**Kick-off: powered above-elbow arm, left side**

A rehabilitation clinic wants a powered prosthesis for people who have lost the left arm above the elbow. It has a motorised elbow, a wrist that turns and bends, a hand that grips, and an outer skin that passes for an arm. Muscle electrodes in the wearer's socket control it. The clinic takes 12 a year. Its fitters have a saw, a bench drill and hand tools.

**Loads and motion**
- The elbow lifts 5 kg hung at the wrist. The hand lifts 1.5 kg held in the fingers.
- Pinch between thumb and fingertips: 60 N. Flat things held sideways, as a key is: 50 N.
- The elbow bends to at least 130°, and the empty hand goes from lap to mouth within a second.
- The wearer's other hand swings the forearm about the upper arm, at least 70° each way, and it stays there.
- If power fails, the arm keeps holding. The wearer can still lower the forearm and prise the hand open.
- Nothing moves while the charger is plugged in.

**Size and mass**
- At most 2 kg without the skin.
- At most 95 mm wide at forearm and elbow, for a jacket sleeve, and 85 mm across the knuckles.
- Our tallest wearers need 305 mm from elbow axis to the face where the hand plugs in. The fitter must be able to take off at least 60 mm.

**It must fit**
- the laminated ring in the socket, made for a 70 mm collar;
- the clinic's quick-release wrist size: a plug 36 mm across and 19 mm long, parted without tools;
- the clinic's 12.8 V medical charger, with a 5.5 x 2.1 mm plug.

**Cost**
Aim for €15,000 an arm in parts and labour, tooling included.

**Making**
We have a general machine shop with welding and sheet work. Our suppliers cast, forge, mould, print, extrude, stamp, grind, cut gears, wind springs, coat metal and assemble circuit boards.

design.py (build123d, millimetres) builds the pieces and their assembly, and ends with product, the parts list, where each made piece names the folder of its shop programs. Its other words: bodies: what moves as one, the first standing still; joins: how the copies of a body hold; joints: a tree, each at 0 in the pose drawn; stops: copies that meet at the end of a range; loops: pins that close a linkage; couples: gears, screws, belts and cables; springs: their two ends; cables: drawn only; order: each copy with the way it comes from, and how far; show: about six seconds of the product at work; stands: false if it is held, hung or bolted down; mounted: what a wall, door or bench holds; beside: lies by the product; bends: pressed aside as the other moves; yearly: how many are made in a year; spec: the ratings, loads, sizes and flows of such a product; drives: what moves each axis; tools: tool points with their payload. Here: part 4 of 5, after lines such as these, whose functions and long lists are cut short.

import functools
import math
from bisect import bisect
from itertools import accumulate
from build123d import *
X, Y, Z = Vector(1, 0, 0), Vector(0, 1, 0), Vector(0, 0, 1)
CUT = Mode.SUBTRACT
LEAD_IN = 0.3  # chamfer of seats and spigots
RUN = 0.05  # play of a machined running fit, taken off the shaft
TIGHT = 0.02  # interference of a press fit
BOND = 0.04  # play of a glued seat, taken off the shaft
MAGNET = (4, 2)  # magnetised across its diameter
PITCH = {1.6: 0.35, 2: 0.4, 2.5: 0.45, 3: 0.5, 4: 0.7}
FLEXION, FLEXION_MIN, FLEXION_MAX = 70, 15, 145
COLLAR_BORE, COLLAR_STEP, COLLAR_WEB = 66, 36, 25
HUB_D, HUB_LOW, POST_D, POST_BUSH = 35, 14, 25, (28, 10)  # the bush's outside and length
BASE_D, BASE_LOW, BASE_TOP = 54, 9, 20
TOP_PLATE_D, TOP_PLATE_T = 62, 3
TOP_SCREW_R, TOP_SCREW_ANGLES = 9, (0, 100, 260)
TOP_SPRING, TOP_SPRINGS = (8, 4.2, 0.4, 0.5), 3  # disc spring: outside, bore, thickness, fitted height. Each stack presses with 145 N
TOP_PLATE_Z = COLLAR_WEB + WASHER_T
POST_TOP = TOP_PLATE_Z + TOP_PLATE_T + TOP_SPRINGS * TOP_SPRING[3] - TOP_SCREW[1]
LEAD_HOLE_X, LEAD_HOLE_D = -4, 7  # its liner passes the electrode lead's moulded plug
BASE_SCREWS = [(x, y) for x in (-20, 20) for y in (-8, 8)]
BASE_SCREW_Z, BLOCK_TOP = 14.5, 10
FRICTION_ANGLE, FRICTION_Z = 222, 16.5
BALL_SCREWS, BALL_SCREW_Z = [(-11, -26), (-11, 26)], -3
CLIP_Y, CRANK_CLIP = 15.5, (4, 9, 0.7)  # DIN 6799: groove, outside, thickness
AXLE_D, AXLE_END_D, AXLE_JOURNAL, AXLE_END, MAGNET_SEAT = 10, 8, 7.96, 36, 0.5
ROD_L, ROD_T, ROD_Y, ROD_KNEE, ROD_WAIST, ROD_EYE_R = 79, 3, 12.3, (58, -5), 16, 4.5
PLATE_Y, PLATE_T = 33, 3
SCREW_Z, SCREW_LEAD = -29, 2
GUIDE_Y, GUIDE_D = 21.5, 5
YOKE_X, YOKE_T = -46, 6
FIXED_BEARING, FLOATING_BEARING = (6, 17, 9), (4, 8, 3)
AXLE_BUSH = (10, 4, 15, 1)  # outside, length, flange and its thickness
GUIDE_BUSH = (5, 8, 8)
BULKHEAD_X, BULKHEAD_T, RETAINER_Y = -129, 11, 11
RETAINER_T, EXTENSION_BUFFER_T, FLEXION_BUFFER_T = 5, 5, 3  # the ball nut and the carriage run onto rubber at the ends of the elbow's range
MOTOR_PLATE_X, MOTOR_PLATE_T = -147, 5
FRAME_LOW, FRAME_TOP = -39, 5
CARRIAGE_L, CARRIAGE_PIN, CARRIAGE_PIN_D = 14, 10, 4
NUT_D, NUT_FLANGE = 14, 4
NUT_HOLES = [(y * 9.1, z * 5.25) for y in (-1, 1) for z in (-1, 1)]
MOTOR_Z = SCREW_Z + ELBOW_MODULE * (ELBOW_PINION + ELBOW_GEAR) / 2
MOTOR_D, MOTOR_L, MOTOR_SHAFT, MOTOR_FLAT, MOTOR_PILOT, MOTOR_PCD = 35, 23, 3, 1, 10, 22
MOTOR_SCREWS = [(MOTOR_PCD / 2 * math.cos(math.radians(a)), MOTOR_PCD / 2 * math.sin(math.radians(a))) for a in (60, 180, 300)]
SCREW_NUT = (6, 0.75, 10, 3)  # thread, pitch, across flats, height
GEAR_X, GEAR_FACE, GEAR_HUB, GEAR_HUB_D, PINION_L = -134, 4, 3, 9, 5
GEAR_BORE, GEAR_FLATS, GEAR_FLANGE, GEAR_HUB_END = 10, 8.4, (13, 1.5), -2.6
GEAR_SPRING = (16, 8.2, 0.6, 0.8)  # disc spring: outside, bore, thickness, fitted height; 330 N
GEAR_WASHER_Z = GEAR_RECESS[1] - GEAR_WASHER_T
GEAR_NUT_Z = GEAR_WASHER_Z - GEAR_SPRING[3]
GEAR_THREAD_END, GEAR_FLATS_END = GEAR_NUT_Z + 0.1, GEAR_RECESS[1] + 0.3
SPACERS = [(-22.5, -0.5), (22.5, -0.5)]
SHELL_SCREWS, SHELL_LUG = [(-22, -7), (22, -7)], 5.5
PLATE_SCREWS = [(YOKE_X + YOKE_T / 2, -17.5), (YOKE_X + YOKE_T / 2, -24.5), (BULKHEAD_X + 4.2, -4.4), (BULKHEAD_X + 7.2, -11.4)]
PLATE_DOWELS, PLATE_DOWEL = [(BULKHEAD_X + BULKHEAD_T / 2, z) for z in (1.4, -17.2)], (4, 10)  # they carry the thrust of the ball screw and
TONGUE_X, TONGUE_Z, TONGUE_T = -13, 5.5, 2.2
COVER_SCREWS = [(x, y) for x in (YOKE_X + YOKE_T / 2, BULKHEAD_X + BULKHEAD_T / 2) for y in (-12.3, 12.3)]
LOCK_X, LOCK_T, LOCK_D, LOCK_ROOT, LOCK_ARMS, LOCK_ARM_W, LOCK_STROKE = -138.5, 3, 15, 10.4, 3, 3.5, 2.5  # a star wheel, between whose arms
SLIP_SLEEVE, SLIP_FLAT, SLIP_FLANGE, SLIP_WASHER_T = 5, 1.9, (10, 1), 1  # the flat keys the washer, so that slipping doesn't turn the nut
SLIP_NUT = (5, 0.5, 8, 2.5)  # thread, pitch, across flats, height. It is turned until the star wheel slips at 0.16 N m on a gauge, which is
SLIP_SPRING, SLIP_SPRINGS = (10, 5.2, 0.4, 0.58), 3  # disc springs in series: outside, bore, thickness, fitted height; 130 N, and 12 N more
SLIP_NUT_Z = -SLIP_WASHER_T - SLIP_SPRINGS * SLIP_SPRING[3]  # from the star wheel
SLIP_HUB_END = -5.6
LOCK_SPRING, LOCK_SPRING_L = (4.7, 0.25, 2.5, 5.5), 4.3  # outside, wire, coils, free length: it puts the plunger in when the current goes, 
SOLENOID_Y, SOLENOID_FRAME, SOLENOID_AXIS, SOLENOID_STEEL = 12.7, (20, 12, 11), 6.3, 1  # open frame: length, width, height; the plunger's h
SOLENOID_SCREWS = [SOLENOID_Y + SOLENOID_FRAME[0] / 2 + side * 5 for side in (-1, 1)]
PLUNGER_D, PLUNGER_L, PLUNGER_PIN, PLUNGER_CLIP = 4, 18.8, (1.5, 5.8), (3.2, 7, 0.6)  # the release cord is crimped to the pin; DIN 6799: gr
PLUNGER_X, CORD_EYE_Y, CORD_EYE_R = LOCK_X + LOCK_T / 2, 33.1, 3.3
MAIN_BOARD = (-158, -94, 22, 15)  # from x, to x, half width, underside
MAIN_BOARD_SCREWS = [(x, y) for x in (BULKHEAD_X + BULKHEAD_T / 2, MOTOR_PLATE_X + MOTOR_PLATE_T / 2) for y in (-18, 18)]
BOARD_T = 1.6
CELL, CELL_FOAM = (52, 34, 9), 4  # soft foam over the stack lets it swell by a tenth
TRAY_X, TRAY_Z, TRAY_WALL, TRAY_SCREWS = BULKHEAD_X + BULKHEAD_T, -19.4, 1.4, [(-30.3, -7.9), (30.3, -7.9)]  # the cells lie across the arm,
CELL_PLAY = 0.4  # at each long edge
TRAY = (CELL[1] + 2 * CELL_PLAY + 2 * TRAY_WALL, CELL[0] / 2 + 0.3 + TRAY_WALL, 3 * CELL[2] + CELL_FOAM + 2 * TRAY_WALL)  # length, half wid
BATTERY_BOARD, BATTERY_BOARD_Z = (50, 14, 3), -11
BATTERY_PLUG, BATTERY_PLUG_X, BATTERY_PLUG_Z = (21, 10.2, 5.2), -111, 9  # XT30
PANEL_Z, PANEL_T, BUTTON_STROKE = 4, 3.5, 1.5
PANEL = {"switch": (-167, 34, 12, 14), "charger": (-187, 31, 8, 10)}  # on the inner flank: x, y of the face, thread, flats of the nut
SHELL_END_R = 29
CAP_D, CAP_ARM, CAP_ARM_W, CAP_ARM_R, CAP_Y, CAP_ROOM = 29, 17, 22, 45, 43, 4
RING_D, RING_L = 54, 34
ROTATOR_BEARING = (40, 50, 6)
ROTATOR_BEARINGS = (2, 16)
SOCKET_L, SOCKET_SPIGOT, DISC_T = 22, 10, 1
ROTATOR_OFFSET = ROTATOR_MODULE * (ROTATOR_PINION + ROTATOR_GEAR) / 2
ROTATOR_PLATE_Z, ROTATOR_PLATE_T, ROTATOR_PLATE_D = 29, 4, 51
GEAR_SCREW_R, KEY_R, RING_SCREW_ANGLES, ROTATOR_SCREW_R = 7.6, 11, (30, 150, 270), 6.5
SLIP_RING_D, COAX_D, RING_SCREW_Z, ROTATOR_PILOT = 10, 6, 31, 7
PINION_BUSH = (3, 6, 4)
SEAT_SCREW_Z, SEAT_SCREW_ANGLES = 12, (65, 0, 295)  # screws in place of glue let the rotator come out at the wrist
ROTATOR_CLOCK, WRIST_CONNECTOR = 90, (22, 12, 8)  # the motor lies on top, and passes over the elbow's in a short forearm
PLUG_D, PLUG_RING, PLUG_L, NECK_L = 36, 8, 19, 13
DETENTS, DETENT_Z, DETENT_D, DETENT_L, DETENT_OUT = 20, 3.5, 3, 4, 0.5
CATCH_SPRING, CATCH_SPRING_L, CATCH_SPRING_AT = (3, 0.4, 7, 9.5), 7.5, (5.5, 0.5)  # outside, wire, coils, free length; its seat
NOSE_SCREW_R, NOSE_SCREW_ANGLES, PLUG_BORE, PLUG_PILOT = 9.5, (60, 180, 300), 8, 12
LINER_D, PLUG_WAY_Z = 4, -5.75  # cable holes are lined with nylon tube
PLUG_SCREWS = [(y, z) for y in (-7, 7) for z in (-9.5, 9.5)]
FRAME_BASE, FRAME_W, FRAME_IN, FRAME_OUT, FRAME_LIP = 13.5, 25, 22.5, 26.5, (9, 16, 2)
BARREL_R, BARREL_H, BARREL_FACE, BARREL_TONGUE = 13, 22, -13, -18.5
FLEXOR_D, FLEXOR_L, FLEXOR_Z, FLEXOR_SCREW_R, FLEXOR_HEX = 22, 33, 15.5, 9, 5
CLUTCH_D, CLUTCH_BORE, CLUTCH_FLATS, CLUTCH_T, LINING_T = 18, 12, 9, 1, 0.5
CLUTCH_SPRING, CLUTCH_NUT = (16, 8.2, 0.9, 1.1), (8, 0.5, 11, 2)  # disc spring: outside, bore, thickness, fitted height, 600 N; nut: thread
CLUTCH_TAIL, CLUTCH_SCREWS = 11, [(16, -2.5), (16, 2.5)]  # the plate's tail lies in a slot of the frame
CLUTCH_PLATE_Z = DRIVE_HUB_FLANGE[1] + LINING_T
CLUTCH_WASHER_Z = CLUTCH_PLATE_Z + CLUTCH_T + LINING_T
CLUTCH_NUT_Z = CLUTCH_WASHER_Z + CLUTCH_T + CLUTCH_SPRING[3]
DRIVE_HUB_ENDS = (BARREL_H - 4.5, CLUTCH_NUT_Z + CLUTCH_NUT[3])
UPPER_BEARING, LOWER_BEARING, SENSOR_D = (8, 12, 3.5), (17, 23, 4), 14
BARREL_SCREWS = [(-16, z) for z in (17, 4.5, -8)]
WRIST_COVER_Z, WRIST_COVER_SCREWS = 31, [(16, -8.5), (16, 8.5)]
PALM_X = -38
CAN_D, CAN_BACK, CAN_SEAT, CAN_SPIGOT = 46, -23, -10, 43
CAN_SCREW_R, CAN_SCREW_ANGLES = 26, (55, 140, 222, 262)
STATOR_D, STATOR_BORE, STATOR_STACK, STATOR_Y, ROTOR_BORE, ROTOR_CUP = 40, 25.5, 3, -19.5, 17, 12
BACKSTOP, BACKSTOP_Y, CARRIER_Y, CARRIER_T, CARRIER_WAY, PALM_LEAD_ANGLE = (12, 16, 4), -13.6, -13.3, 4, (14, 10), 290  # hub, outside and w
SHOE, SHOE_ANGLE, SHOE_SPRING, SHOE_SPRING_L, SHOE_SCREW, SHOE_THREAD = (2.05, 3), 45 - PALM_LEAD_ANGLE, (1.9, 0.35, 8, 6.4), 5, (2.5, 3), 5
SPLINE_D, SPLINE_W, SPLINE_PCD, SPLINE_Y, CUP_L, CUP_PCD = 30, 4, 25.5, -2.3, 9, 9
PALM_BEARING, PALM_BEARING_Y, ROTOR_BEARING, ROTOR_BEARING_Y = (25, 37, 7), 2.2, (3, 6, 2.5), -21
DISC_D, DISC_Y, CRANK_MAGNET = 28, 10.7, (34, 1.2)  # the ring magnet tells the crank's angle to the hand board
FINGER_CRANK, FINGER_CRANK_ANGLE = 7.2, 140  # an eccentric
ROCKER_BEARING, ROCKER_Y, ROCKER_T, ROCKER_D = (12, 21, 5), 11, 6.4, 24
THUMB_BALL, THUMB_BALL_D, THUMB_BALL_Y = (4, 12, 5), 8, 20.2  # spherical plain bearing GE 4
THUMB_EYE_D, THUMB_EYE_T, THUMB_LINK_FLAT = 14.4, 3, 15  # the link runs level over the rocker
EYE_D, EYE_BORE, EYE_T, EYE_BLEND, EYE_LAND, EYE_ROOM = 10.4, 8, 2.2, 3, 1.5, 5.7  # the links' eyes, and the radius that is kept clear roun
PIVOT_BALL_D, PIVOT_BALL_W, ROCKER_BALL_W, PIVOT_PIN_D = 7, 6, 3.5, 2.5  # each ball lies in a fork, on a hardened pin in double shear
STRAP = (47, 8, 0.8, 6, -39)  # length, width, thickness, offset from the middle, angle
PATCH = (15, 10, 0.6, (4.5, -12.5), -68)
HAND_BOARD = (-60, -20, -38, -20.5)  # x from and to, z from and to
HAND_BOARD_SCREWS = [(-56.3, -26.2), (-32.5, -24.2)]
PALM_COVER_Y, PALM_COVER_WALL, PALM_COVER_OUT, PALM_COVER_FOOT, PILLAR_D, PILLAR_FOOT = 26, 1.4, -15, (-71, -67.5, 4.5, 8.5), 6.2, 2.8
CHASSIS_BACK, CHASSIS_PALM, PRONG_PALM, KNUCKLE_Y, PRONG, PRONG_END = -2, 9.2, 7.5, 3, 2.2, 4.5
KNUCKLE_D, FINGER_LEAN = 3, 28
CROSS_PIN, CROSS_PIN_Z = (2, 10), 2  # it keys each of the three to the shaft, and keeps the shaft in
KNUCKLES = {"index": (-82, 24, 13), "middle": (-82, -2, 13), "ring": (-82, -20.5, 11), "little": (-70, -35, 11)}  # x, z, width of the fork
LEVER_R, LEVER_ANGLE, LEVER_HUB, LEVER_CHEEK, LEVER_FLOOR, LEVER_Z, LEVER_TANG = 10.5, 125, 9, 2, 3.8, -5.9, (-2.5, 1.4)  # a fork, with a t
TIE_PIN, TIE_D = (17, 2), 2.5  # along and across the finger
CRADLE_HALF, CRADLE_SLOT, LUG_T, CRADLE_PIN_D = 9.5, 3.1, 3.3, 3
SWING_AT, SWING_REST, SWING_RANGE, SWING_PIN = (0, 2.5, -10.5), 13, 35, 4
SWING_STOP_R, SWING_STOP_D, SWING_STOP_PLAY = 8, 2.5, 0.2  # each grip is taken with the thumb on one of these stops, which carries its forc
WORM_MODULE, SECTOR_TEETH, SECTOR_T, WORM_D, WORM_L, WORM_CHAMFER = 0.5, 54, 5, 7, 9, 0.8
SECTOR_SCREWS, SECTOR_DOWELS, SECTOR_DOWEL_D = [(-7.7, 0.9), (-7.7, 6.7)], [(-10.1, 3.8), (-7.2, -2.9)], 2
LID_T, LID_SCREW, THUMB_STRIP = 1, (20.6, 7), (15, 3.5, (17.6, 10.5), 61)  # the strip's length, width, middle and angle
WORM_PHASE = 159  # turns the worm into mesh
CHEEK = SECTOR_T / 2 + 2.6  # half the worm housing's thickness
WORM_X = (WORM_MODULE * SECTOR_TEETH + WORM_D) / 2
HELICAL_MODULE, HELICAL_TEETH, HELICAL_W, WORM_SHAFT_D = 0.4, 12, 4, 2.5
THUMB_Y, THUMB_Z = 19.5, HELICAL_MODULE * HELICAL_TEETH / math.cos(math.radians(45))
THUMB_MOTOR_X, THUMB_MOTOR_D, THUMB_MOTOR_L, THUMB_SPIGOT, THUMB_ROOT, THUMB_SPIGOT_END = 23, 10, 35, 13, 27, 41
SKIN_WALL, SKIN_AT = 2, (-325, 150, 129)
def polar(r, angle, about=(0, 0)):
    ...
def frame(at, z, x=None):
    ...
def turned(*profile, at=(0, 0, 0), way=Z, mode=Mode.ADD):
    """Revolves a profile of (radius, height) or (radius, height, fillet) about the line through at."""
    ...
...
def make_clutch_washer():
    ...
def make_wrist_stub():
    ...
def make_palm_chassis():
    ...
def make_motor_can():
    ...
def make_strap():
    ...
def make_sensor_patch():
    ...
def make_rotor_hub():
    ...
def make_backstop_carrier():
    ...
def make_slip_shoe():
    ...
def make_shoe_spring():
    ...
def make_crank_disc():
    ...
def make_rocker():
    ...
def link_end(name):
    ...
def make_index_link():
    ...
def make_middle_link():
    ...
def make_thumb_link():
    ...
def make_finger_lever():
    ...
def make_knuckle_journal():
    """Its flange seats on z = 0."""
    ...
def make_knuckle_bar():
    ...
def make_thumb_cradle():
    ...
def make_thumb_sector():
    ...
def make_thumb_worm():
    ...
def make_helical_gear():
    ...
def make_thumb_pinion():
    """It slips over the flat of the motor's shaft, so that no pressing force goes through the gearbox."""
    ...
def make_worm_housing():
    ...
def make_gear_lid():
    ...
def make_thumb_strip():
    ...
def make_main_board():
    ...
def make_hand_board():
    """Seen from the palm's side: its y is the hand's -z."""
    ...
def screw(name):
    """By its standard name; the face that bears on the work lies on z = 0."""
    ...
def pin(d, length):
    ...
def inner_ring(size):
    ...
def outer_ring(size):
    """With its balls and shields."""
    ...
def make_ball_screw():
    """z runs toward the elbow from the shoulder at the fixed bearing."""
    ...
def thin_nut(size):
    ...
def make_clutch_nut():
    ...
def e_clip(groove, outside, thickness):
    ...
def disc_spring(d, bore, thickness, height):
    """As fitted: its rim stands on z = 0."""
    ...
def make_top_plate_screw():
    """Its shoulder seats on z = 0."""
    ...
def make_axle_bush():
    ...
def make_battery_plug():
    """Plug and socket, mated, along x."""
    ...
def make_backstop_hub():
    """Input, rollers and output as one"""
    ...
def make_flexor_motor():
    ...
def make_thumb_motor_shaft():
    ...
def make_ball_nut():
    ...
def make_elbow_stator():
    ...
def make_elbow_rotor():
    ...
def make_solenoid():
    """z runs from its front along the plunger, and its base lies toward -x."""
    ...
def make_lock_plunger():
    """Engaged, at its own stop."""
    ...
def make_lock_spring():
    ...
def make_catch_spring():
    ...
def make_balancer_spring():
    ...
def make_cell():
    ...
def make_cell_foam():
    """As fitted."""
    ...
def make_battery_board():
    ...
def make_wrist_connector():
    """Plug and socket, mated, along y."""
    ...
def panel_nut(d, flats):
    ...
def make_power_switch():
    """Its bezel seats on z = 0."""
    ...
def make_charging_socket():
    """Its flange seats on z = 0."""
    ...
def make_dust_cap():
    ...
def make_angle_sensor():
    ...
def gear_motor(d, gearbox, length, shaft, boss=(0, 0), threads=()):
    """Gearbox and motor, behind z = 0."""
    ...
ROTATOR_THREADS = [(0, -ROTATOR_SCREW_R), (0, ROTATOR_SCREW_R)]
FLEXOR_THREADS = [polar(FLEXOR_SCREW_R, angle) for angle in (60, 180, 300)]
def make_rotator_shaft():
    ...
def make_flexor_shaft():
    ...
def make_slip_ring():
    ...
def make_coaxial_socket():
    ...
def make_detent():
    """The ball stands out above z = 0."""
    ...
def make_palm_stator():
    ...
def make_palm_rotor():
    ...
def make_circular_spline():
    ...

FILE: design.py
def make_flexspline():
    with BuildPart() as cup:
        turned((2.5, CUP_L), (6.25, CUP_L), (6.25, CUP_L - 0.15), (9.2, CUP_L - 0.15), (10, CUP_L - 1), (10, 0.3), (10.1, 0), (10.1, -SPLINE_W), (9.72, -SPLINE_W), (9.72, CUP_L - 1.1), (9.1, CUP_L - 0.45),
               (6.5, CUP_L - 0.45), (6.5, CUP_L - 1.7), (2.5, CUP_L - 1.7))
        with PolarLocations(CUP_PCD / 2, 6, start_angle=-FINGER_CRANK_ANGLE - 30):
            Hole(2.2 / 2)
    return cup.part


def make_wave_generator():
    with BuildPart() as plug:
        turned((1.5, 0), (9.65, 0), (9.65, -SPLINE_W + 0.3), (8.9, -SPLINE_W + 0.3), (8.9, -2), (7.8, -2), (7.8, -SPLINE_W + 0.3), (4.15, -SPLINE_W + 0.3), (4.15, -SPLINE_W - 3.1), (1.5, -SPLINE_W - 3.1))
        hole((0, 0, -SPLINE_W - 1.55), X, 2, 5)
    return plug.part


def ball_race(outside, width, ball_d):
    with BuildPart() as race:
        tube(outside + TIGHT, 0, -width / 2, width / 2, 0.2)
        Sphere(ball_d / 2 + 0.03, mode=CUT)
    return race.part


def bored_ball(d, width, bore):
    with BuildPart() as ball:
        Sphere(d / 2)
        Box(d, d, width, mode=Mode.INTERSECT)
        Hole(bore / 2)
    return ball.part


def make_pivot_ring():
    return ball_race(EYE_BORE, EYE_T, PIVOT_BALL_D)


def make_pivot_ball():
    return bored_ball(PIVOT_BALL_D, PIVOT_BALL_W, PIVOT_PIN_D)


# Assembly

SIDES = (1, -1)
SPINDLE = ARM * frame((BULKHEAD_X + BULKHEAD_T, 0, SCREW_Z), X, Y)
GEAR = ARM * frame((GEAR_X, 0, SCREW_Z), X, Z)
NUT = ARM * frame((CARRIAGE_X, 0, SCREW_Z), X, Y)
MOTOR = ARM * frame((MOTOR_PLATE_X, 0, MOTOR_Z), X, Y)
SWITCH, CHARGER = (ARM * frame((x, y, PANEL_Z), Y, X) for x, y, *_ in PANEL.values())
SOLENOID = ARM * frame((PLUNGER_X, SOLENOID_Y, MOTOR_Z), Y, X)
ROTATOR_DRIVE = ROTATOR * Rot(0, 0, ROTATOR_CLOCK)
ROTATOR_MOTOR = ROTATOR_DRIVE * frame((ROTATOR_OFFSET, 0, ROTATOR_PLATE_Z + ROTATOR_PLATE_T), -Z, X)
CONNECTOR = ROTATOR_DRIVE * Pos(-ROTATOR_OFFSET, 0, ROTATOR_PLATE_Z + ROTATOR_PLATE_T)
CATCH_SEAT = ROTATOR * frame((CATCH_SPRING_AT[0], 0, CATCH_SPRING_AT[1]), X)
CAN = HAND * Pos(PALM_X, 0, 0)
CAN_LID = CAN * frame((0, CAN_BACK, 0), -Y, X)
REDUCER = PALM * Pos(0, 0, SPLINE_Y)
SHOE_SEAT = PALM * frame((*polar(BACKSTOP[1] / 2, SHOE_ANGLE), CARRIER_Y + CARRIER_T / 2), (*polar(1, SHOE_ANGLE), 0))
SECTOR = CRADLE * Pos(*SWING_AT)
WORM = THUMB * frame((WORM_X, 0, 0), Y, X)
THUMB_MOTOR = THUMB * frame((THUMB_MOTOR_X, THUMB_Y, THUMB_Z), -X, Y)
LEAD_PLUG = ARM * Pos(-34, 0, 62) * Rot(0, 185, 0)
DRIVEN = ("index", "middle")
THUMB_PINION = THUMB_MOTOR * Rot(0, 0, 90 + 180 / HELICAL_TEETH)
JOURNALS = [HAND * frame((KNUCKLES[name][0], KNUCKLE_Y, KNUCKLES[name][1] + side * KNUCKLES[name][2] / 2), Z * side) for name in KEYED for side in SIDES]
LINK_EYES = [LINK[name] * Pos(link_end(name)) for name in LINK]
LINK_BALLS = [HAND * frame(LINK_ENDS[name][1], CLOSING_AXIS if name == "thumb" else Z) for name in LINK]
ROCKER_BALLS = [HAND * frame(LINK_ENDS[name][0], Y) for name in DRIVEN]
THUMB_EYE, THUMB_BALL_AT = LINK["thumb"] * Rot(-90, 0, 0), HAND * frame(LINK_ENDS["thumb"][0], Y)  # the thumb link's larger bearing
ROTATOR_SEATS = [ROTATOR * Pos(0, 0, z) for z in ROTATOR_BEARINGS]
ROTOR_SEATS = [PALM * Pos(0, 0, ROTOR_BEARING_Y + k * ROTOR_BEARING[2]) for k in range(2)]


def radial(r, angle, z):
    return frame((*polar(r, angle), z), (*polar(1, angle), 0))


def prong(name, side):
    """z of the outside of a knuckle's fork."""
    return KNUCKLES[name][1] + side * (KNUCKLES[name][2] / 2 + PRONG)


if __name__ == "__main__":
    assembly = Compound(children=[
        TURNTABLE * make_collar(),  # Collar-1
        TURNTABLE * Pos(0, 0, HUB_LOW) * ring(POST_BUSH[0] + TIGHT, POST_D, POST_BUSH[1], LEAD_IN),  # Turntable bush-1
        TURNTABLE * Pos(0, 0, BASE_TOP) * make_lower_friction_washer(),  # Lower friction washer-1
        TURNTABLE * Pos(0, 0, COLLAR_WEB) * make_upper_friction_washer(),  # Upper friction washer-1
        TURNTABLE * make_turntable_base(),  # Turntable base-1
        TURNTABLE * Pos(0, 0, TOP_PLATE_Z) * make_top_plate(),  # Top plate-1
        *[TURNTABLE * Pos(*polar(TOP_SCREW_R, angle), TOP_PLATE_Z + TOP_PLATE_T + (k + k % 2) * TOP_SPRING[3]) * Rot(180 * (k % 2), 0, 0) * disc_spring(*TOP_SPRING) for k in range(TOP_SPRINGS) for angle in TOP_SCREW_ANGLES],  # Top spring
        *[TURNTABLE * Pos(*polar(TOP_SCREW_R, angle), POST_TOP) * make_top_plate_screw() for angle in TOP_SCREW_ANGLES],  # Top plate screw
        *[TURNTABLE * Pos(x, y, BASE_SCREW_Z) * screw("ISO4762 M3x10") for x, y in BASE_SCREWS],  # Base screw
        TURNTABLE * radial(HUB_D / 2 + 10, FRICTION_ANGLE, FRICTION_Z) * screw("ISO4026 M4x10"),  # Friction screw-1
        TURNTABLE * Pos(LEAD_HOLE_X, 0, BLOCK_TOP) * ring(LEAD_HOLE_D - BOND, 6, 20),  # Lead liner-1
        UPPER * make_crank_block(),  # Crank block-1
        UPPER * Rot(-90, 0, 0) * make_elbow_axle(),  # Elbow axle-1
        UPPER * frame((CRANK_PIN[0], 0, CRANK_PIN[1]), Y) * make_crank_pin(),  # Crank pin-1
        *[UPPER * frame((CRANK_PIN[0], side * CLIP_Y, CRANK_PIN[1]), Y * side, Z) * e_clip(*CRANK_CLIP) for side in SIDES],  # Crank clip
        UPPER * make_elbow_housing(),  # Elbow housing-1
        UPPER * make_elbow_ball_cap(),  # Elbow ball cap-1
        *[UPPER * frame((x, y, BALL_SCREW_Z), -Z) * screw("TAPPING 2.9x9.5") for x, y in BALL_SCREWS],  # Ball cap screw
        ARM * frame((0, AXLE_END - MAGNET_SEAT, 0), Y) * ring(MAGNET[0], 0, MAGNET[1], 0.2),  # Sensor magnet-1
        ARM * frame((0, PLATE_Y + PLATE_T + CAP_ROOM, 0), -Y) * make_angle_sensor(),  # Angle sensor-1
        *[ARM * frame((0, side * (PLATE_Y - AXLE_BUSH[3]), 0), Y * side) * make_axle_bush() for side in SIDES],  # Axle bush
        ARM * Pos(0, PLATE_Y, 0) * make_inner_side_plate(),  # Inner side plate-1
        ARM * Pos(0, -PLATE_Y, 0) * make_outer_side_plate(),  # Outer side plate-1
        *[ARM * frame((x, side * (PLATE_Y + PLATE_T), z), Y * side) * screw("ISO10642 M3x8") for side in SIDES for x, z in PLATE_SCREWS],  # Side plate screw
        ARM * Pos(YOKE_X, 0, 0) * make_yoke(),  # Yoke-1
        ARM * Pos(BULKHEAD_X, 0, 0) * make_bulkhead(),  # Bulkhead-1
        *[ARM * frame((x, side * (PLATE_Y + PLATE_T), z), -Y * side) * pin(*PLATE_DOWEL) for side in SIDES for x, z in PLATE_DOWELS],  # Side plate dowel
        ARM * Pos(MOTOR_PLATE_X, 0, 0) * make_motor_plate(),  # Motor plate-1
        *[ARM * frame((BULKHEAD_X, y, z), -X) * ring(6, 3.2, BULKHEAD_X - MOTOR_PLATE_X - MOTOR_PLATE_T) for y, z in SPACERS],  # Frame spacer
        *[ARM * frame((MOTOR_PLATE_X, y, z), -X) * screw("ISO4762 M3x25") for y, z in SPACERS],  # Spacer screw
        *[ARM * frame((MOTOR_PLATE_X, side * GUIDE_Y, SCREW_Z), X) * pin(GUIDE_D, YOKE_X + YOKE_T - MOTOR_PLATE_X) for side in SIDES],  # Guide rod
        *[ARM * frame((CARRIAGE_X, side * GUIDE_Y, SCREW_Z), -X) * make_balancer_spring() for side in SIDES],  # Balancer spring
        *[ARM * frame((MOTOR_PLATE_X + MOTOR_PLATE_T, side * GUIDE_Y, SCREW_Z), X) * make_spring_guide() for side in SIDES],  # Spring guide
        ARM * Pos(CARRIAGE_X, 0, SCREW_Z) * make_carriage(),  # Carriage-1
        *[NUT * Pos(side * GUIDE_Y, 0, 0) * ring(GUIDE_BUSH[1] + TIGHT, GUIDE_D + RUN, GUIDE_BUSH[2], LEAD_IN) for side in SIDES],  # Guide bush
        *[frame(ROD_FROM + Y * side * 8, Y * side) * pin(CARRIAGE_PIN_D, 10) for side in SIDES],  # Carriage pin
        *[frame(ROD_FROM + Y * y, -Y, ROD_TO - ROD_FROM) * make_push_rod() for y in (ROD_Y + ROD_T, -ROD_Y)],  # Push rod
        SPINDLE * make_ball_screw(),  # Ball screw-1
        NUT * make_ball_nut(),  # Ball nut-1
        *[NUT * frame((x, y, -NUT_FLANGE), -Z) * screw("ISO7380 M3x10") for x, y in NUT_HOLES],  # Nut screw
        SPINDLE * Pos(0, 0, -FIXED_BEARING[2]) * inner_ring(FIXED_BEARING),  # Fixed bearing inner-1
        SPINDLE * Pos(0, 0, -FIXED_BEARING[2]) * outer_ring(FIXED_BEARING),  # Fixed bearing outer-1
        SPINDLE * make_bearing_retainer(),  # Bearing retainer-1
        *[SPINDLE * Pos(side * RETAINER_Y, 0, RETAINER_T) * screw("ISO10642 M3x10") for side in SIDES],  # Retainer screw
        SPINDLE * Pos(0, 0, RETAINER_T) * make_extension_buffer(),  # Extension buffer-1
        ARM * frame((YOKE_X - FLEXION_BUFFER_T, 0, SCREW_Z), X, Y) * make_flexion_buffer(),  # Flexion buffer-1
        ARM * frame((YOKE_X, 0, SCREW_Z), X) * inner_ring(FLOATING_BEARING),  # Floating bearing inner-1
        ARM * frame((YOKE_X, 0, SCREW_Z), X) * outer_ring(FLOATING_BEARING),  # Floating bearing outer-1
        GEAR * make_screw_gear(),  # Screw gear-1
        GEAR * make_gear_hub(),  # Gear hub-1
        GEAR * Pos(0, 0, GEAR_WASHER_Z) * make_gear_washer(),  # Gear washer-1
        GEAR * frame((0, 0, GEAR_WASHER_Z), -Z) * disc_spring(*GEAR_SPRING),  # Gear spring-1
        GEAR * frame((0, 0, GEAR_NUT_Z), -Z) * make_clutch_nut(),  # Clutch nut-2
        ARM * frame((GEAR_X + GEAR_HUB_END, 0, SCREW_Z), -X) * thin_nut(SCREW_NUT),  # Screw nut-1
        ARM * frame((LOCK_X + LOCK_T + SLIP_FLANGE[1], 0, MOTOR_Z), X, Z) * make_motor_pinion(),  # Motor pinion-1
        ARM * frame((LOCK_X, 0, MOTOR_Z), X, Y) * make_lock_wheel(),  # Lock wheel-1
        ARM * frame((LOCK_X, 0, MOTOR_Z), X, Z) * make_lock_hub(),  # Lock hub-1
        *[ARM * frame((LOCK_X - SLIP_WASHER_T - (k + k % 2) * SLIP_SPRING[3], 0, MOTOR_Z), X if k % 2 else -X) * disc_spring(*SLIP_SPRING) for k in range(SLIP_SPRINGS)],  # Slip spring
        ARM * frame((LOCK_X, 0, MOTOR_Z), -X, Z) * make_lock_collar(),  # Lock collar-1
        ARM * frame((LOCK_X + SLIP_NUT_Z, 0, MOTOR_Z), -X) * thin_nut(SLIP_NUT),  # Slip nut-1
        MOTOR * make_elbow_stator(),  # Elbow stator-1
        MOTOR * make_elbow_rotor(),  # Elbow rotor-1
        *[MOTOR * Pos(x, y, MOTOR_PLATE_T) * screw("ISO7380 M3x8") for x, y in MOTOR_SCREWS],  # Elbow motor screw
        SOLENOID * make_solenoid(),  # Lock solenoid-1
        SOLENOID * make_lock_plunger(),  # Lock plunger-1
        SOLENOID * Pos(0, 0, -LOCK_SPRING_L) * make_lock_spring(),  # Lock spring-1
        SOLENOID * Pos(0, 0, -LOCK_SPRING_L - PLUNGER_CLIP[2]) * Rot(0, 0, 90) * e_clip(*PLUNGER_CLIP),  # Plunger clip-1
        *[ARM * frame((MOTOR_PLATE_X, y, MOTOR_Z), -X) * screw("ISO10642 M2x5") for y in SOLENOID_SCREWS],  # Solenoid screw
        ARM * Pos(MAIN_BOARD[0], 0, MAIN_BOARD[3]) * make_main_board(),  # Main board-1
        *[ARM * Pos(x, y, FRAME_TOP) * ring(5, 2.7, MAIN_BOARD[3] - FRAME_TOP) for x, y in MAIN_BOARD_SCREWS],  # Board spacer
        *[ARM * Pos(x, y, MAIN_BOARD[3] + BOARD_T) * screw("ISO4762 M2.5x16") for x, y in MAIN_BOARD_SCREWS],  # Main board screw
        ARM * make_forearm_shell(),  # Forearm shell-1
        *[ARM * frame((MOTOR_PLATE_X - SHELL_LUG, y, z), -X) * screw("ISO4762 M3x10") for y, z in SHELL_SCREWS],  # Shell screw
        ARM * make_forearm_insert(),  # Forearm insert-1

        *[ARM * frame((TONGUE_X, side * (PLATE_Y + PLATE_T + TONGUE_T), z), Y * side) * screw("ISO7380 M2.5x5") for side in SIDES for z in (-TONGUE_Z, TONGUE_Z)],  # Tongue screw
        ARM * make_lower_cover(),  # Lower cover-1
        *[ARM * frame((x, y, FRAME_LOW - 1.8), -Z) * screw("ISO7380 M2.5x5") for x, y in COVER_SCREWS],  # Lower cover screw
        *[ARM * frame((0, side * (PLATE_Y + PLATE_T), 0), Y * side, X) * make_pivot_cap() for side in SIDES],  # Pivot cap
        ARM * Pos(TRAY_X, 0, TRAY_Z) * make_cell_tray(),  # Cell tray-1
        *[ARM * frame((TRAY_X + TRAY_WALL, y, z), X) * screw("ISO7380 M2.5x6") for y, z in TRAY_SCREWS],  # Tray screw
        *[ARM * Pos(TRAY_X + TRAY_WALL + CELL_PLAY, 0, TRAY_Z + TRAY_WALL + k * CELL[2]) * make_cell() for k in range(3)],  # Cell
        ARM * Pos(TRAY_X + TRAY[0] / 2, 0, TRAY_Z + TRAY_WALL + 3 * CELL[2]) * make_cell_foam(),  # Cell foam-1
        ARM * Pos(TRAY_X + TRAY[0], 0, BATTERY_BOARD_Z) * make_battery_board(),  # Battery board-1
        ARM * Pos(BATTERY_PLUG_X, TRAY[1], BATTERY_PLUG_Z) * Rot(180, 0, 0) * make_battery_plug(),  # Battery plug-1
        SWITCH * make_power_switch(),  # Power switch-1
        SWITCH * Pos(0, 0, -3) * pin(8, 4.3),  # Power button-1
        SWITCH * frame((0, 0, -PANEL_T), -Z) * panel_nut(*PANEL["switch"][2:]),  # Switch nut-1
        CHARGER * make_charging_socket(),  # Charging socket-1
        CHARGER * Pos(0, 0, 1.5) * make_dust_cap(),  # Dust cap-1
        CHARGER * frame((0, 0, -PANEL_T), -Z) * panel_nut(*PANEL["charger"][2:]),  # Socket nut-1
        ROTATOR * make_wrist_ring(),  # Wrist ring-1
        *[ROTATOR * radial(SHELL_END_R, angle, SEAT_SCREW_Z) * screw("ISO10642 M2.5x5") for angle in SEAT_SCREW_ANGLES],  # Seat screw
        *[seat * inner_ring(ROTATOR_BEARING) for seat in ROTATOR_SEATS],  # Rotator bearing inner
        *[seat * outer_ring(ROTATOR_BEARING) for seat in ROTATOR_SEATS],  # Rotator bearing outer
        ROTATOR * make_wrist_socket(),  # Wrist socket-1
        ROTATOR * Pos(KEY_R, 0, SOCKET_L - 10) * pin(3, 10),  # Driving pin-1
        ROTATOR * Pos(0, 0, SOCKET_L) * make_lock_disc(),  # Lock disc-1
        ROTATOR * Pos(0, 0, SOCKET_L + DISC_T) * make_socket_gear(),  # Socket gear-1
        *[ROTATOR * frame((*polar(GEAR_SCREW_R, angle), PLUG_L), -Z) * screw("ISO10642 M2x8") for angle in NOSE_SCREW_ANGLES],  # Socket gear screw
        ROTATOR_DRIVE * Pos(0, 0, ROTATOR_PLATE_Z) * make_rotator_plate(),  # Rotator plate-1
        ROTATOR_DRIVE * Pos(ROTATOR_OFFSET, 0, ROTATOR_PLATE_Z - 1.2) * ring(PINION_BUSH[1] + TIGHT, PINION_BUSH[0] + TIGHT, PINION_BUSH[2], 0.2),  # Pinion bush-1
        *[ROTATOR_DRIVE * radial(RING_D / 2 - 0.1, angle, RING_SCREW_Z) * screw("ISO10642 M2x5") for angle in RING_SCREW_ANGLES],  # Ring screw
        ROTATOR_MOTOR * gear_motor(16, 22, 40, MOTOR_SHAFT, (ROTATOR_PILOT, 1), ROTATOR_THREADS),  # Rotator motor-1
        ROTATOR_MOTOR * make_rotator_shaft(),  # Rotator shaft-1
        *[ROTATOR_MOTOR * Pos(x, y, ROTATOR_PLATE_T) * screw("ISO4762 M2x8") for x, y in ROTATOR_THREADS],  # Rotator motor screw
        ROTATOR_DRIVE * Pos(ROTATOR_OFFSET, 0, SOCKET_L + DISC_T + 0.3) * make_rotator_pinion(),  # Rotator pinion-1
        ROTATOR * Pos(0, 0, ROTATOR_PLATE_Z) * make_slip_ring(),  # Slip ring-1
        ROTATOR * Pos(0, 0, 13) * pin(COAX_D - BOND, 27.9),  # Slip ring rotor-1
        CONNECTOR * make_wrist_connector(),  # Wrist connector-1
        ROTATOR * make_wrist_plug(),  # Wrist plug-1
        *[ROTATOR * radial(PLUG_D / 2, 360 * k / DETENTS, DETENT_Z) * make_detent() for k in range(1, DETENTS)],  # Ball detent
        ROTATOR * make_catch(),  # Catch-1
        CATCH_SEAT * make_catch_spring(),  # Catch spring-1
        ROTATOR * Pos(0, 0, PLUG_RING) * make_plug_nose(),  # Plug nose-1
        *[ROTATOR * Pos(*polar(NOSE_SCREW_R, angle), PLUG_RING + 6) * screw("ISO4762 M2.5x10") for angle in NOSE_SCREW_ANGLES],  # Nose screw
        ROTATOR * Pos(0, 0, PLUG_L - 9.2) * make_coaxial_socket(),  # Coaxial socket-1
        ROTATOR * frame((0, -4, PLUG_WAY_Z), -Y) * ring(LINER_D - BOND, 3, 12),  # Plug liner-1
        HAND * make_wrist_frame(),  # Wrist frame-1
        *[HAND * frame((FRAME_BASE, y, z), -X) * screw("ISO10642 M3x12") for y, z in PLUG_SCREWS],  # Plug screw
        HAND * make_drive_hub(),  # Drive hub-1
        *[HAND * Pos(0, 0, z - LINING_T) * ring(CLUTCH_D, CLUTCH_BORE, LINING_T) for z in (CLUTCH_PLATE_Z, CLUTCH_WASHER_Z)],  # Clutch lining
        HAND * Pos(0, 0, CLUTCH_PLATE_Z) * make_clutch_plate(),  # Clutch plate-1
        HAND * Pos(0, 0, CLUTCH_WASHER_Z) * make_clutch_washer(),  # Clutch washer-1
        HAND * Pos(0, 0, CLUTCH_WASHER_Z + CLUTCH_T) * disc_spring(*CLUTCH_SPRING),  # Clutch spring-1
        HAND * Pos(0, 0, CLUTCH_NUT_Z) * make_clutch_nut(),  # Clutch nut-1
        *[HAND * Pos(x, y, CLUTCH_PLATE_Z + CLUTCH_T) * screw("ISO7045 M2x6") for x, y in CLUTCH_SCREWS],  # Drive hub screw
        HAND * Pos(0, 0, -FRAME_OUT) * make_wrist_stub(),  # Wrist stub-1
        HAND * Pos(0, 0, FLEXOR_Z - FLEXOR_L) * Rot(180, 0, 0) * ring(MAGNET[0], 0, MAGNET[1], 0.2),  # Sensor magnet-2
        HAND * Pos(0, 0, -BARREL_H) * make_angle_sensor(),  # Angle sensor-2
        HAND * make_upper_wrist_cover(),  # Upper wrist cover-1
        HAND * make_lower_wrist_cover(),  # Lower wrist cover-1
        *[HAND * frame((x, y, side * (WRIST_COVER_Z - 2.5)), Z * side) * screw("ISO4762 M2x6") for side in SIDES for x, y in WRIST_COVER_SCREWS],  # Wrist cover screw
        HAND * make_wrist_barrel(),  # Wrist barrel-1
        HAND * Pos(0, 0, FLEXOR_Z) * make_flexor_motor(),  # Flexor motor-1
        HAND * Pos(0, 0, FLEXOR_Z) * make_flexor_shaft(),  # Flexor shaft-1
        *[HAND * Pos(x, y, FLEXOR_Z + 2.5) * screw("ISO4762 M2x6") for x, y in FLEXOR_THREADS],  # Flexor screw
        HAND * Pos(0, 0, BARREL_H - UPPER_BEARING[2]) * inner_ring(UPPER_BEARING),  # Upper wrist bearing inner-1
        HAND * Pos(0, 0, BARREL_H - UPPER_BEARING[2]) * outer_ring(UPPER_BEARING),  # Upper wrist bearing outer-1
        HAND * Pos(0, 0, -BARREL_H) * inner_ring(LOWER_BEARING),  # Lower wrist bearing inner-1
        HAND * Pos(0, 0, -BARREL_H) * outer_ring(LOWER_BEARING),  # Lower wrist bearing outer-1
        HAND * make_palm_chassis(),  # Palm chassis-1
        *[HAND * frame((x, BARREL_R, z), Y) * screw("ISO7380 M2.5x10") for x, z in BARREL_SCREWS],  # Barrel screw
        CAN * make_motor_can(),  # Motor can-1
        *[CAN_LID * Pos(*polar(CAN_SCREW_R, angle), CAN_BACK - CAN_SEAT + 1.5) * screw("ISO7045 M2x6") for angle in CAN_SCREW_ANGLES],  # Can screw
        CAN_LID * Rot(0, 0, STRAP[4]) * make_strap(),  # Strap-1
        CAN_LID * Pos(*PATCH[3]) * Rot(0, 0, PATCH[4]) * make_sensor_patch(),  # Sensor patch-1
        PALM * Pos(0, 0, STATOR_Y) * make_palm_stator(),  # Palm stator-1
        PALM * Pos(0, 0, STATOR_Y) * make_palm_rotor(),  # Palm rotor-1
        PALM * make_rotor_hub(),  # Rotor hub-1
        ROTOR_SEATS[0] * pin(ROTOR_BEARING[0], 10),  # Rotor shaft-1
        PALM * Pos(0, 0, CARRIER_Y) * make_backstop_carrier(),  # Backstop carrier-1
        SHOE_SEAT * make_slip_shoe(),  # Slip shoe-1
        SHOE_SEAT * Pos(0, 0, SHOE[1]) * make_shoe_spring(),  # Shoe spring-1
        SHOE_SEAT * Pos(0, 0, SHOE[1] + SHOE_SPRING_L + SHOE_SCREW[1]) * screw("ISO4026 M2.5x3"),  # Shoe screw-1
        PALM * Pos(0, 0, BACKSTOP_Y) * ring(BACKSTOP[1], BACKSTOP[0], BACKSTOP[2], 0.2),  # Backstop ring-1
        PALM * Pos(0, 0, BACKSTOP_Y) * make_backstop_hub(),  # Backstop hub-1
        *[seat * inner_ring(ROTOR_BEARING) for seat in ROTOR_SEATS],  # Rotor bearing inner
        *[seat * outer_ring(ROTOR_BEARING) for seat in ROTOR_SEATS],  # Rotor bearing outer
        REDUCER * make_wave_generator(),  # Wave generator-1
        REDUCER * radial(ROTOR_BEARING[0] / 2 + 3, 0, -SPLINE_W - 1.55) * screw("ISO4026 M2x3"),  # Wave generator screw-1
        REDUCER * make_flexspline(),  # Flexspline-1
        REDUCER * make_circular_spline(),  # Circular spline-1
        *[REDUCER * frame((*polar(SPLINE_PCD / 2, 60 * k), 1 - SPLINE_W), -Z) * screw("ISO4762 M2x6") for k in range(6)],  # Circular spline screw
        *[REDUCER * frame((*polar(CUP_PCD / 2, 60 * k - FINGER_CRANK_ANGLE - 30), CUP_L - 1.7), -Z) * screw("ISO4762 M2x5") for k in range(6)],  # Flexspline screw
        CAN * make_crank_disc(),  # Crank disc-1
        PALM * Pos(0, 0, PALM_BEARING_Y) * inner_ring(PALM_BEARING),  # Crank bearing inner-1
        PALM * Pos(0, 0, PALM_BEARING_Y) * outer_ring(PALM_BEARING),  # Crank bearing outer-1
        PALM * Pos(0, 0, DISC_Y - CRANK_MAGNET[1]) * ring(CRANK_MAGNET[0], DISC_D + BOND, CRANK_MAGNET[1]),  # Crank magnet-1
        ROCKER * Rot(-90, 0, 0) * inner_ring(ROCKER_BEARING),  # Rocker bearing inner-1
        ROCKER * Rot(-90, 0, 0) * outer_ring(ROCKER_BEARING),  # Rocker bearing outer-1
        ROCKER * make_rocker(),  # Rocker-1
        LINK["index"] * make_index_link(),  # Index link-1
        LINK["middle"] * make_middle_link(),  # Middle link-1
        LINK["thumb"] * make_thumb_link(),  # Thumb link-1
        *[place * make_pivot_ring() for place in LINK_EYES],  # Pivot ring
        *[place * make_pivot_ball() for place in LINK_BALLS],  # Pivot ball
        *[place * Pos(0, 0, -5) * pin(PIVOT_PIN_D, 10) for place in LINK_BALLS[:2]],  # Pivot pin
        *[LINK[name] * Rot(-90, 0, 0) * make_pivot_ring() for name in DRIVEN],  # Rocker pivot ring
        *[place * bored_ball(PIVOT_BALL_D, ROCKER_BALL_W, PIVOT_PIN_D) for place in ROCKER_BALLS],  # Rocker pivot ball
        *[place * Pos(0, 0, -3) * pin(PIVOT_PIN_D, 6) for place in ROCKER_BALLS],  # Rocker pin
        THUMB_EYE * ball_race(THUMB_BALL[1], THUMB_EYE_T, THUMB_BALL_D),  # Thumb pivot ring-1
        THUMB_BALL_AT * bored_ball(THUMB_BALL_D, THUMB_BALL[2], THUMB_BALL[0]),  # Thumb pivot ball-1
        FINGER["index"] * make_index_finger(),  # Index finger-1
        FINGER["middle"] * make_middle_finger(),  # Middle finger-1
        FINGER["middle"] * make_finger_sleeve(),  # Finger sleeve-1
        FINGER["ring"] * make_ring_finger(),  # Ring finger-1
        FINGER["little"] * make_little_finger(),  # Little finger-1
        FINGER["index"] * make_index_pad(),  # Index pad-1
        FINGER["ring"] * make_ring_pad(),  # Ring pad-1
        FINGER["little"] * make_little_pad(),  # Little pad-1
        *[LEVER[name] * make_finger_lever() for name in DRIVEN],  # Finger lever
        FINGER["index"] * Pos(*TIE_PIN, -5.2) * pin(TIE_D, 12),  # Tie pin-1
        FINGER["ring"] * Pos(*TIE_PIN, -13) * pin(TIE_D, 12),  # Tie pin-2
        FINGER["middle"] * Pos(*TIE_PIN, -17.2) * pin(TIE_D, 24),  # Long tie pin-1
        LEVER["index"] * Pos(0, 0, -KNUCKLES["index"][1]) * make_knuckle_bar(),  # Knuckle bar-1
        *[LEVER[name] * frame((0, -LEVER_HUB / 2, CROSS_PIN_Z), Y) * pin(*CROSS_PIN) for name in KEYED],  # Cross pin
        *[place * make_knuckle_journal() for place in JOURNALS],  # Knuckle journal
        HAND * frame((KNUCKLES["little"][0], KNUCKLE_Y, prong("little", -1)), Z) * pin(KNUCKLE_D, 16),  # Little knuckle pin-1
        CRADLE * make_thumb_cradle(),  # Thumb cradle-1
        CRADLE * frame((-13, 0, 0), X) * pin(CRADLE_PIN_D, 26),  # Cradle pin-1
        CRADLE * frame((-9, *CRADLE_TIP), X) * pin(PIVOT_PIN_D, 18),  # Cradle ball pin-1
        SECTOR * make_thumb_sector(),  # Thumb sector-1
        *[SECTOR * frame((x, y, -SECTOR_T / 2), -Z) * screw("ISO7380 M3x10") for x, y in SECTOR_SCREWS],  # Sector screw
        *[SECTOR * Pos(x, y, -SECTOR_T / 2) * pin(SECTOR_DOWEL_D, 8) for x, y in SECTOR_DOWELS],  # Sector dowel
        THUMB * make_worm_housing(),  # Worm housing-1
        THUMB * Pos(0, 0, -5) * pin(SWING_PIN, 10),  # Swing pin-1
        THUMB * Pos(SWING_STOP_R, 0, -5) * pin(SWING_STOP_D, 10),  # Swing stop-1
        THUMB * Pos(0, 0, -CHEEK - LID_T) * make_gear_lid(),  # Gear lid-1
        THUMB * frame((*LID_SCREW, -CHEEK - LID_T), -Z) * screw("ISO7045 M2x4"),  # Gear lid screw-1
        THUMB * Pos(*THUMB_STRIP[2], -CHEEK - LID_T - STRAP[2]) * Rot(0, 0, THUMB_STRIP[3]) * make_thumb_strip(),  # Thumb strip-1
        WORM * Rot(0, 0, WORM_PHASE) * make_thumb_worm(),  # Thumb worm-1
        WORM * Pos(0, 0, -6.5) * pin(WORM_SHAFT_D, 32),  # Worm shaft-1
        WORM * Pos(0, 0, THUMB_Y) * Rot(0, 0, -90) * make_helical_gear(),  # Helical gear-1
        THUMB_PINION * Pos(0, 0, THUMB_MOTOR_X - WORM_X) * make_thumb_pinion(),  # Thumb pinion-1
        THUMB_MOTOR * gear_motor(THUMB_MOTOR_D, 13, THUMB_MOTOR_L, MOTOR_SHAFT),  # Thumb motor-1
        THUMB_PINION * make_thumb_motor_shaft(),  # Thumb motor shaft-1
        THUMB * Pos(0, THUMB_Y, THUMB_Z) * make_thumb_shell(),  # Thumb shell-1
        THUMB * Pos(0, THUMB_Y, THUMB_Z) * make_thumb_pad(),  # Thumb pad-1
        HAND * frame((HAND_BOARD[0], CHASSIS_PALM, HAND_BOARD[3]), Y, X) * make_hand_board(),  # Hand board-1
        HAND * make_palm_cover(),  # Palm cover-1
        *[HAND * frame((x, CHASSIS_PALM + BOARD_T + PILLAR_FOOT, z), Y) * screw("ISO7045 M2x8") for x, z in HAND_BOARD_SCREWS],  # Hand board screw
        ARM * Pos(*SKIN_AT) * Rot(90, 0, 1) * make_skin(),  # Skin-1
    ])


# Product

def xyz(vector):
    return [round(c, 4) for c in Vector(vector)]


def each(name, count):
    return [f"{name}-{k + 1}" for k in range(count)]


def made(name, material, finish, **more):
    return {name: {"folder": name.lower().replace(" ", "_"), "material": material, "finish": finish, **more}}


def bought(name, what, **more):
    return {name: {"bought": what, **more}}


def bearing(name, what, size):
    grams = 0.0046 * (size[1] ** 2 - size[0] ** 2) * size[2]
    return {f"{name} {part}": {"bought": what, "material": "bearing steel 100Cr6", "finish": "steel", "grams": round(grams * share, 2)} for part, share in (("inner", 0.35), ("outer", 0.65))}


def thread(d, start, end, male=False):
    return {"male": male, "d": d, "pitch": PITCH.get(d), "from": xyz(start), "to": xyz(end)}


def panel_thread(part, start, end, male=False):
    return {**thread(PANEL[part][2], (0, 0, start), (0, 0, end), male), "pitch": 0.75}


def fine_thread(nut, start, end, male=False):
    return {**thread(nut[0], (0, 0, start), (0, 0, end), male), "pitch": nut[1]}


def put(copies, direction=None, travel=20, **more):
    step = {"put": [copies] if isinstance(copies, str) else copies, **more}
    return {**step, "from": xyz(direction), "travel": travel} if direction else step


def rings(name, k=1):
    return [f"{name} inner-{k}", f"{name} outer-{k}"]


def hinge(name, on, moves, at, axis, span=None, **more):
    return {"name": name, "type": "hinge", "on": on, "moves": moves, "at": xyz(at), "axis": xyz(axis), **({"range": list(span)} if span else {}), **more}


def cable(d, finish, *stops):
    return {"d": d, "finish": finish, "through": [[name, xyz(point(place, *at)), xyz(way(place, direction).normalized())] for name, place, at, direction in stops]}


LIGHT_ALLOY, ANODISING_ALLOY, STEEL, GEAR_STEEL, NYLON = "aluminium 7075-T6", "aluminium 6061-T6", "alloy steel 42CrMo4", "case-hardening steel 16MnCr5", "PA12"
FLESH, BROWN, DARK, BLACK, PALE = "#c99f88 paint", "#4a3428 paint", "#241a14 paint", "black plastic", "#e6cdb8 plastic"
PAD_BROWN, RUBBER, BRONZE = "#6b4c3b plastic", "rubber NBR", "phosphor bronze"
CHAMPAGNE, HARD_COAT = "#d6b9a4 anodised aluminium", "#8a6852 anodised aluminium"
UP = way(UPPER, Z)
THUMB_X, THUMB_UP, THUMB_SIDE = way(THUMB, X), way(THUMB, Z), way(THUMB, Y)
FINGER_INSIDE = way(FINGER["index"], -Y)
LINK_AT = {name: [HAND.position + end for end in ends] for name, ends in LINK_ENDS.items()}
ELBOW_RANGE = (FLEXION_MIN - FLEXION, FLEXION_MAX - FLEXION)
STROKE = (carriage_at(FLEXION_MIN) - CARRIAGE_X, carriage_at(FLEXION_MAX) - CARRIAGE_X)
FINGER_RANGE = (-10, 92)
WRIST_STOPS = (-75, 90.5)
BUFFERS = [("Extension buffer-1", "Ball nut-1"), ("Flexion buffer-1", "Carriage-1")]
BALLS = each("Ball detent", DETENTS - 1)  # the catch takes the place of one
BALL_RANGE = {"tilt": [-25, 25], "lean": [-25, 25], "turn": [-180, 180]}

PIECES = {
    **made("Collar", ANODISING_ALLOY, CHAMPAGNE), **made("Turntable base", LIGHT_ALLOY, "aluminium"), **made("Top plate", ANODISING_ALLOY, CHAMPAGNE),
    **made("Lower friction washer", "acetal (POM)", BLACK), **made("Upper friction washer", "acetal (POM)", BLACK),
    **made("Crank block", LIGHT_ALLOY, "aluminium"), **made("Elbow axle", STEEL, "steel"), **made("Crank pin", STEEL, "steel"), **made("Push rod", STEEL, "steel"),
    **made("Elbow housing", NYLON, FLESH), **made("Elbow ball cap", NYLON, FLESH), **made("Forearm shell", NYLON, FLESH), **made("Forearm insert", NYLON, BROWN), **made("Lower cover", NYLON, DARK), **made("Pivot cap", NYLON, BROWN),
    **made("Inner side plate", LIGHT_ALLOY, "aluminium"), **made("Outer side plate", LIGHT_ALLOY, "aluminium"), **made("Yoke", LIGHT_ALLOY, "aluminium"), **made("Bulkhead", LIGHT_ALLOY, "aluminium"),
    **made("Motor plate", LIGHT_ALLOY, "aluminium"), **made("Carriage", LIGHT_ALLOY, "aluminium"), **made("Balancer spring", "spring steel", "steel"), **made("Spring guide", "acetal (POM)", BLACK),
    **made("Bearing retainer", LIGHT_ALLOY, "aluminium"), **made("Extension buffer", RUBBER, "black rubber"), **made("Flexion buffer", RUBBER, "black rubber"),
    **made("Lock hub", BRONZE, "bronze", threads=[fine_thread(SLIP_NUT, SLIP_HUB_END, -SLIP_WASHER_T - 0.5, True)]),
    **made("Lock collar", BRONZE, "bronze"), **made("Lock spring", "spring steel", "steel"), **made("Catch", STEEL, "steel"), **made("Catch spring", "spring steel", "steel"),
    **made("Gear hub", BRONZE, "bronze", threads=[fine_thread(CLUTCH_NUT, GEAR_HUB_END, GEAR_THREAD_END, True)]), **made("Gear washer", BRONZE, "bronze"),
    **made("Screw gear", STEEL, "steel"), **made("Motor pinion", GEAR_STEEL, "steel"), **made("Lock wheel", STEEL, "steel"), **made("Cell tray", NYLON, BLACK),
    **made("Main board", "FR4", "green"), **made("Hand board", "FR4", "black"),
    **made("Wrist ring", LIGHT_ALLOY, "aluminium"), **made("Wrist socket", LIGHT_ALLOY, "aluminium"), **made("Lock disc", LIGHT_ALLOY, "aluminium"), **made("Socket gear", GEAR_STEEL, "steel"),
    **made("Rotator pinion", GEAR_STEEL, "steel"), **made("Rotator plate", LIGHT_ALLOY, "aluminium"), **made("Wrist plug", ANODISING_ALLOY, CHAMPAGNE), **made("Plug nose", "acetal (POM)", BLACK),
    **made("Wrist frame", ANODISING_ALLOY, CHAMPAGNE), **made("Wrist barrel", ANODISING_ALLOY, CHAMPAGNE), **made("Wrist stub", LIGHT_ALLOY, "aluminium"),
    **made("Drive hub", STEEL, "steel", threads=[fine_thread(CLUTCH_NUT, CLUTCH_NUT_Z - 0.15, DRIVE_HUB_ENDS[1], True)]), **made("Clutch plate", STEEL, "steel"), **made("Clutch washer", STEEL, "steel"),
    **made("Upper wrist cover", NYLON, BLACK), **made("Lower wrist cover", NYLON, BLACK),
    **made("Palm chassis", ANODISING_ALLOY, CHAMPAGNE), **made("Motor can", ANODISING_ALLOY, "#ab8569 anodised aluminium"), **made("Strap", "ABS", "white plastic"), **made("Sensor patch", "ABS", "#33231b plastic"),
    **made("Rotor hub", STEEL, "steel"), **made("Backstop carrier", LIGHT_ALLOY, "aluminium"), **made("Crank disc", STEEL, "steel"), **made("Rocker", LIGHT_ALLOY, "aluminium"), **made("Finger lever", STEEL, "steel"),
    **made("Knuckle bar", STEEL, "steel"), **made("Knuckle journal", BRONZE, "bronze"), **made("Slip shoe", BRONZE, "bronze"), **made("Shoe spring", "spring steel", "steel"), **made("Palm cover", NYLON, BLACK),
    **made("Index pad", RUBBER, PAD_BROWN), **made("Ring pad", RUBBER, PAD_BROWN), **made("Little pad", RUBBER, PAD_BROWN), **made("Thumb pad", RUBBER, PAD_BROWN),
    **made("Index link", STEEL, "steel"), **made("Middle link", STEEL, "steel"), **made("Thumb link", STEEL, "steel"),
    **made("Index finger", NYLON, BLACK), **made("Middle finger", NYLON, BLACK), **made("Ring finger", NYLON, BLACK), **made("Little finger", NYLON, BLACK), **made("Finger sleeve", "silicone", PALE),
    **made("Thumb cradle", LIGHT_ALLOY, HARD_COAT), **made("Thumb sector", BRONZE, "bronze"), **made("Worm housing", LIGHT_ALLOY, HARD_COAT), **made("Thumb worm", STEEL, "steel"),

    **made("Helical gear", "brass C360", "brass"), **made("Thumb pinion", "brass C360", "brass"), **made("Gear lid", LIGHT_ALLOY, HARD_COAT), **made("Thumb strip", "ABS", "white plastic"),
    **made("Thumb shell", NYLON, BLACK), **made("Skin", "silicone", "#b58a68 plastic"),

    # Every screw in metal is set with medium thread locker, and every bearing ring but the floating bearing's outer one with retaining compound
    **{name: {"bought": what} for what, names in {
        "ISO10642 M3x8": ("Side plate screw",), "ISO10642 M3x10": ("Retainer screw",), "ISO10642 M3x12": ("Plug screw",), "ISO10642 M2.5x5": ("Seat screw",), "ISO10642 M2x8": ("Socket gear screw",),
        "ISO10642 M2x5": ("Ring screw", "Solenoid screw"), "ISO4762 M3x25": ("Spacer screw",), "ISO4762 M3x10": ("Base screw", "Shell screw"), "ISO4762 M2.5x16": ("Main board screw",), "ISO4762 M2.5x10": ("Nose screw",),
        "ISO4762 M2x8": ("Rotator motor screw",), "ISO4762 M2x6": ("Wrist cover screw", "Flexor screw", "Circular spline screw"), "ISO4762 M2x5": ("Flexspline screw",),
        "ISO7380 M3x10": ("Nut screw", "Sector screw"), "ISO7380 M3x8": ("Elbow motor screw",), "ISO7380 M2.5x10": ("Barrel screw",), "ISO7380 M2.5x6": ("Tray screw",),
        "ISO7380 M2.5x5": ("Tongue screw", "Lower cover screw"), "ISO7045 M2x8": ("Hand board screw",), "ISO7045 M2x6": ("Can screw", "Drive hub screw"), "ISO7045 M2x4": ("Gear lid screw",), "ISO4026 M2x3": ("Wave generator screw",), "ISO4026 M2.5x3": ("Shoe screw",),
        "TAPPING 2.9x9.5": ("Ball cap screw",), "MAGNET 4x2": ("Sensor magnet",), "ISO4035 M6x0.75": ("Screw nut",), "ISO4035 M5x0.5": ("Slip nut",), "DIN6799 4": ("Crank clip",), "DIN6799 3.2": ("Plunger clip",)}.items() for name in names},
    **{name: {"bought": f"hardened dowel pin {d} m6 x {length}, steel, ISO 8734", "material": "bearing steel 100Cr6", "finish": "steel"} for name, d, length in (
        ("Carriage pin", 4, 10), ("Side plate dowel", *PLATE_DOWEL), ("Swing pin", 4, 10), ("Driving pin", 3, 10), ("Rotor shaft", 3, 10), ("Little knuckle pin", 3, 16), ("Cradle pin", 3, 26), ("Swing stop", 2.5, 10),
        ("Tie pin", 2.5, 12), ("Cradle ball pin", 2.5, 18), ("Long tie pin", 2.5, 24), ("Worm shaft", 2.5, 32), ("Sector dowel", 2, 8), ("Pivot pin", 2.5, 10), ("Rocker pin", 2.5, 6), ("Cross pin", *CROSS_PIN))},
    **{name: {"bought": f"nylon cable sleeve {size}", "material": "PA6", "finish": "white plastic"} for name, size in (("Lead liner", "7 x 6, 20 long"), ("Plug liner", "4 x 3, 12 long"))},
    **bought("Top plate screw", "shoulder screw 4 x 6, M3, 12.9", material="steel", finish="blackened steel", threads=[thread(3, (0, 0, -1.5), (0, 0, -7), True)]),
    **bought("Top spring", "disc spring DIN 2093 A, 8 x 4.2 x 0.4, 210 N", material="spring steel 51CrV4", finish="blackened steel", flexible=True),
    **bought("Slip spring", "disc spring DIN 2093 B, 10 x 5.2 x 0.4, 209 N", material="spring steel 51CrV4", finish="blackened steel", flexible=True),
    **bought("Gear spring", "disc spring DIN 2093 B, 16 x 8.2 x 0.6, 410 N", material="spring steel 51CrV4", finish="blackened steel"),
    **bought("Clutch spring", "disc spring DIN 2093 A, 16 x 8.2 x 0.9, 1010 N", material="spring steel 51CrV4", finish="blackened steel"),
    **bought("Clutch lining", "friction washer 18 x 12 x 0.5, resin-bonded lining, coefficient 0.35", finish="dark grey plastic", grams=0.15),
    **bought("Clutch nut", "slotted round nut M8 x 0.5, 11 wide, 2 thick", material="steel", finish="steel", threads=[fine_thread(CLUTCH_NUT, 0, CLUTCH_NUT[3])]),
    **bought("Turntable bush", "wrapped steel and PTFE plain bush 25 x 28 x 10", material="steel", finish="steel"),
    **bought("Axle bush", "flanged steel and PTFE plain bush 8 x 10 x 4, 5 kN static", material="steel", finish="steel"),
    **bought("Crank magnet", "bonded ring magnet 34 x 28 x 1.2, magnetised across its diameter", finish="blackened steel", grams=2),
    **bought("Friction screw", "set screw M4 x 10 with brass pad", material="steel", finish="steel", threads=[thread(4, (0, 0, 0), (0, 0, -10), True)]),
    **bought("Pinion bush", "sintered bronze bush 3 x 6 x 4", material="sintered bronze", finish="bronze"),
    **bought("Battery plug", "XT30 plug and socket, 15 A", finish="yellow plastic", grams=2),
    **bought("Guide rod", "hardened and ground shaft 5 h6 x 107", material="steel", finish="steel"),
    **bought("Guide bush", "sintered bronze bush 5 x 8 x 8", material="sintered bronze", finish="bronze"),
    **bought("Frame spacer", "aluminium round spacer M3 x 13, plain, outside 6", material="aluminium", finish="aluminium"),
    **bought("Board spacer", "nylon spacer M2.5 x 10, plain, outside 5", material="PA6", finish="white plastic"),
    **bought("Ball detent", "smooth ball plunger 3 x 4, 3 N", material="stainless steel", finish="steel", grams=0.15),
    **{f"{name} {part}": {"bought": f"miniature spherical plain bearing 2.5 x 8 x {width}", "material": "bearing steel 100Cr6", "finish": "steel"}
       for name, width in (("Pivot", PIVOT_BALL_W), ("Rocker pivot", ROCKER_BALL_W)) for part in ("ring", "ball")},
    **{f"Thumb pivot {part}": {"bought": "spherical plain bearing GE 4, 4 x 12 x 5", "material": "bearing steel 100Cr6", "finish": "steel"} for part in ("ring", "ball")},
    **bearing("Rocker bearing", "ball bearing 6801, 12 x 21 x 5", ROCKER_BEARING), **bearing("Fixed bearing", "double-row angular contact ball bearing 30/6, 6 x 17 x 9", FIXED_BEARING),
    **bearing("Floating bearing", "ball bearing MR84, 4 x 8 x 3", FLOATING_BEARING), **bearing("Rotator bearing", "thin section ball bearing 6708, 40 x 50 x 6", ROTATOR_BEARING),
    **bearing("Upper wrist bearing", "ball bearing MR128, 8 x 12 x 3.5", UPPER_BEARING), **bearing("Lower wrist bearing", "thin section ball bearing 6703, 17 x 23 x 4", LOWER_BEARING),
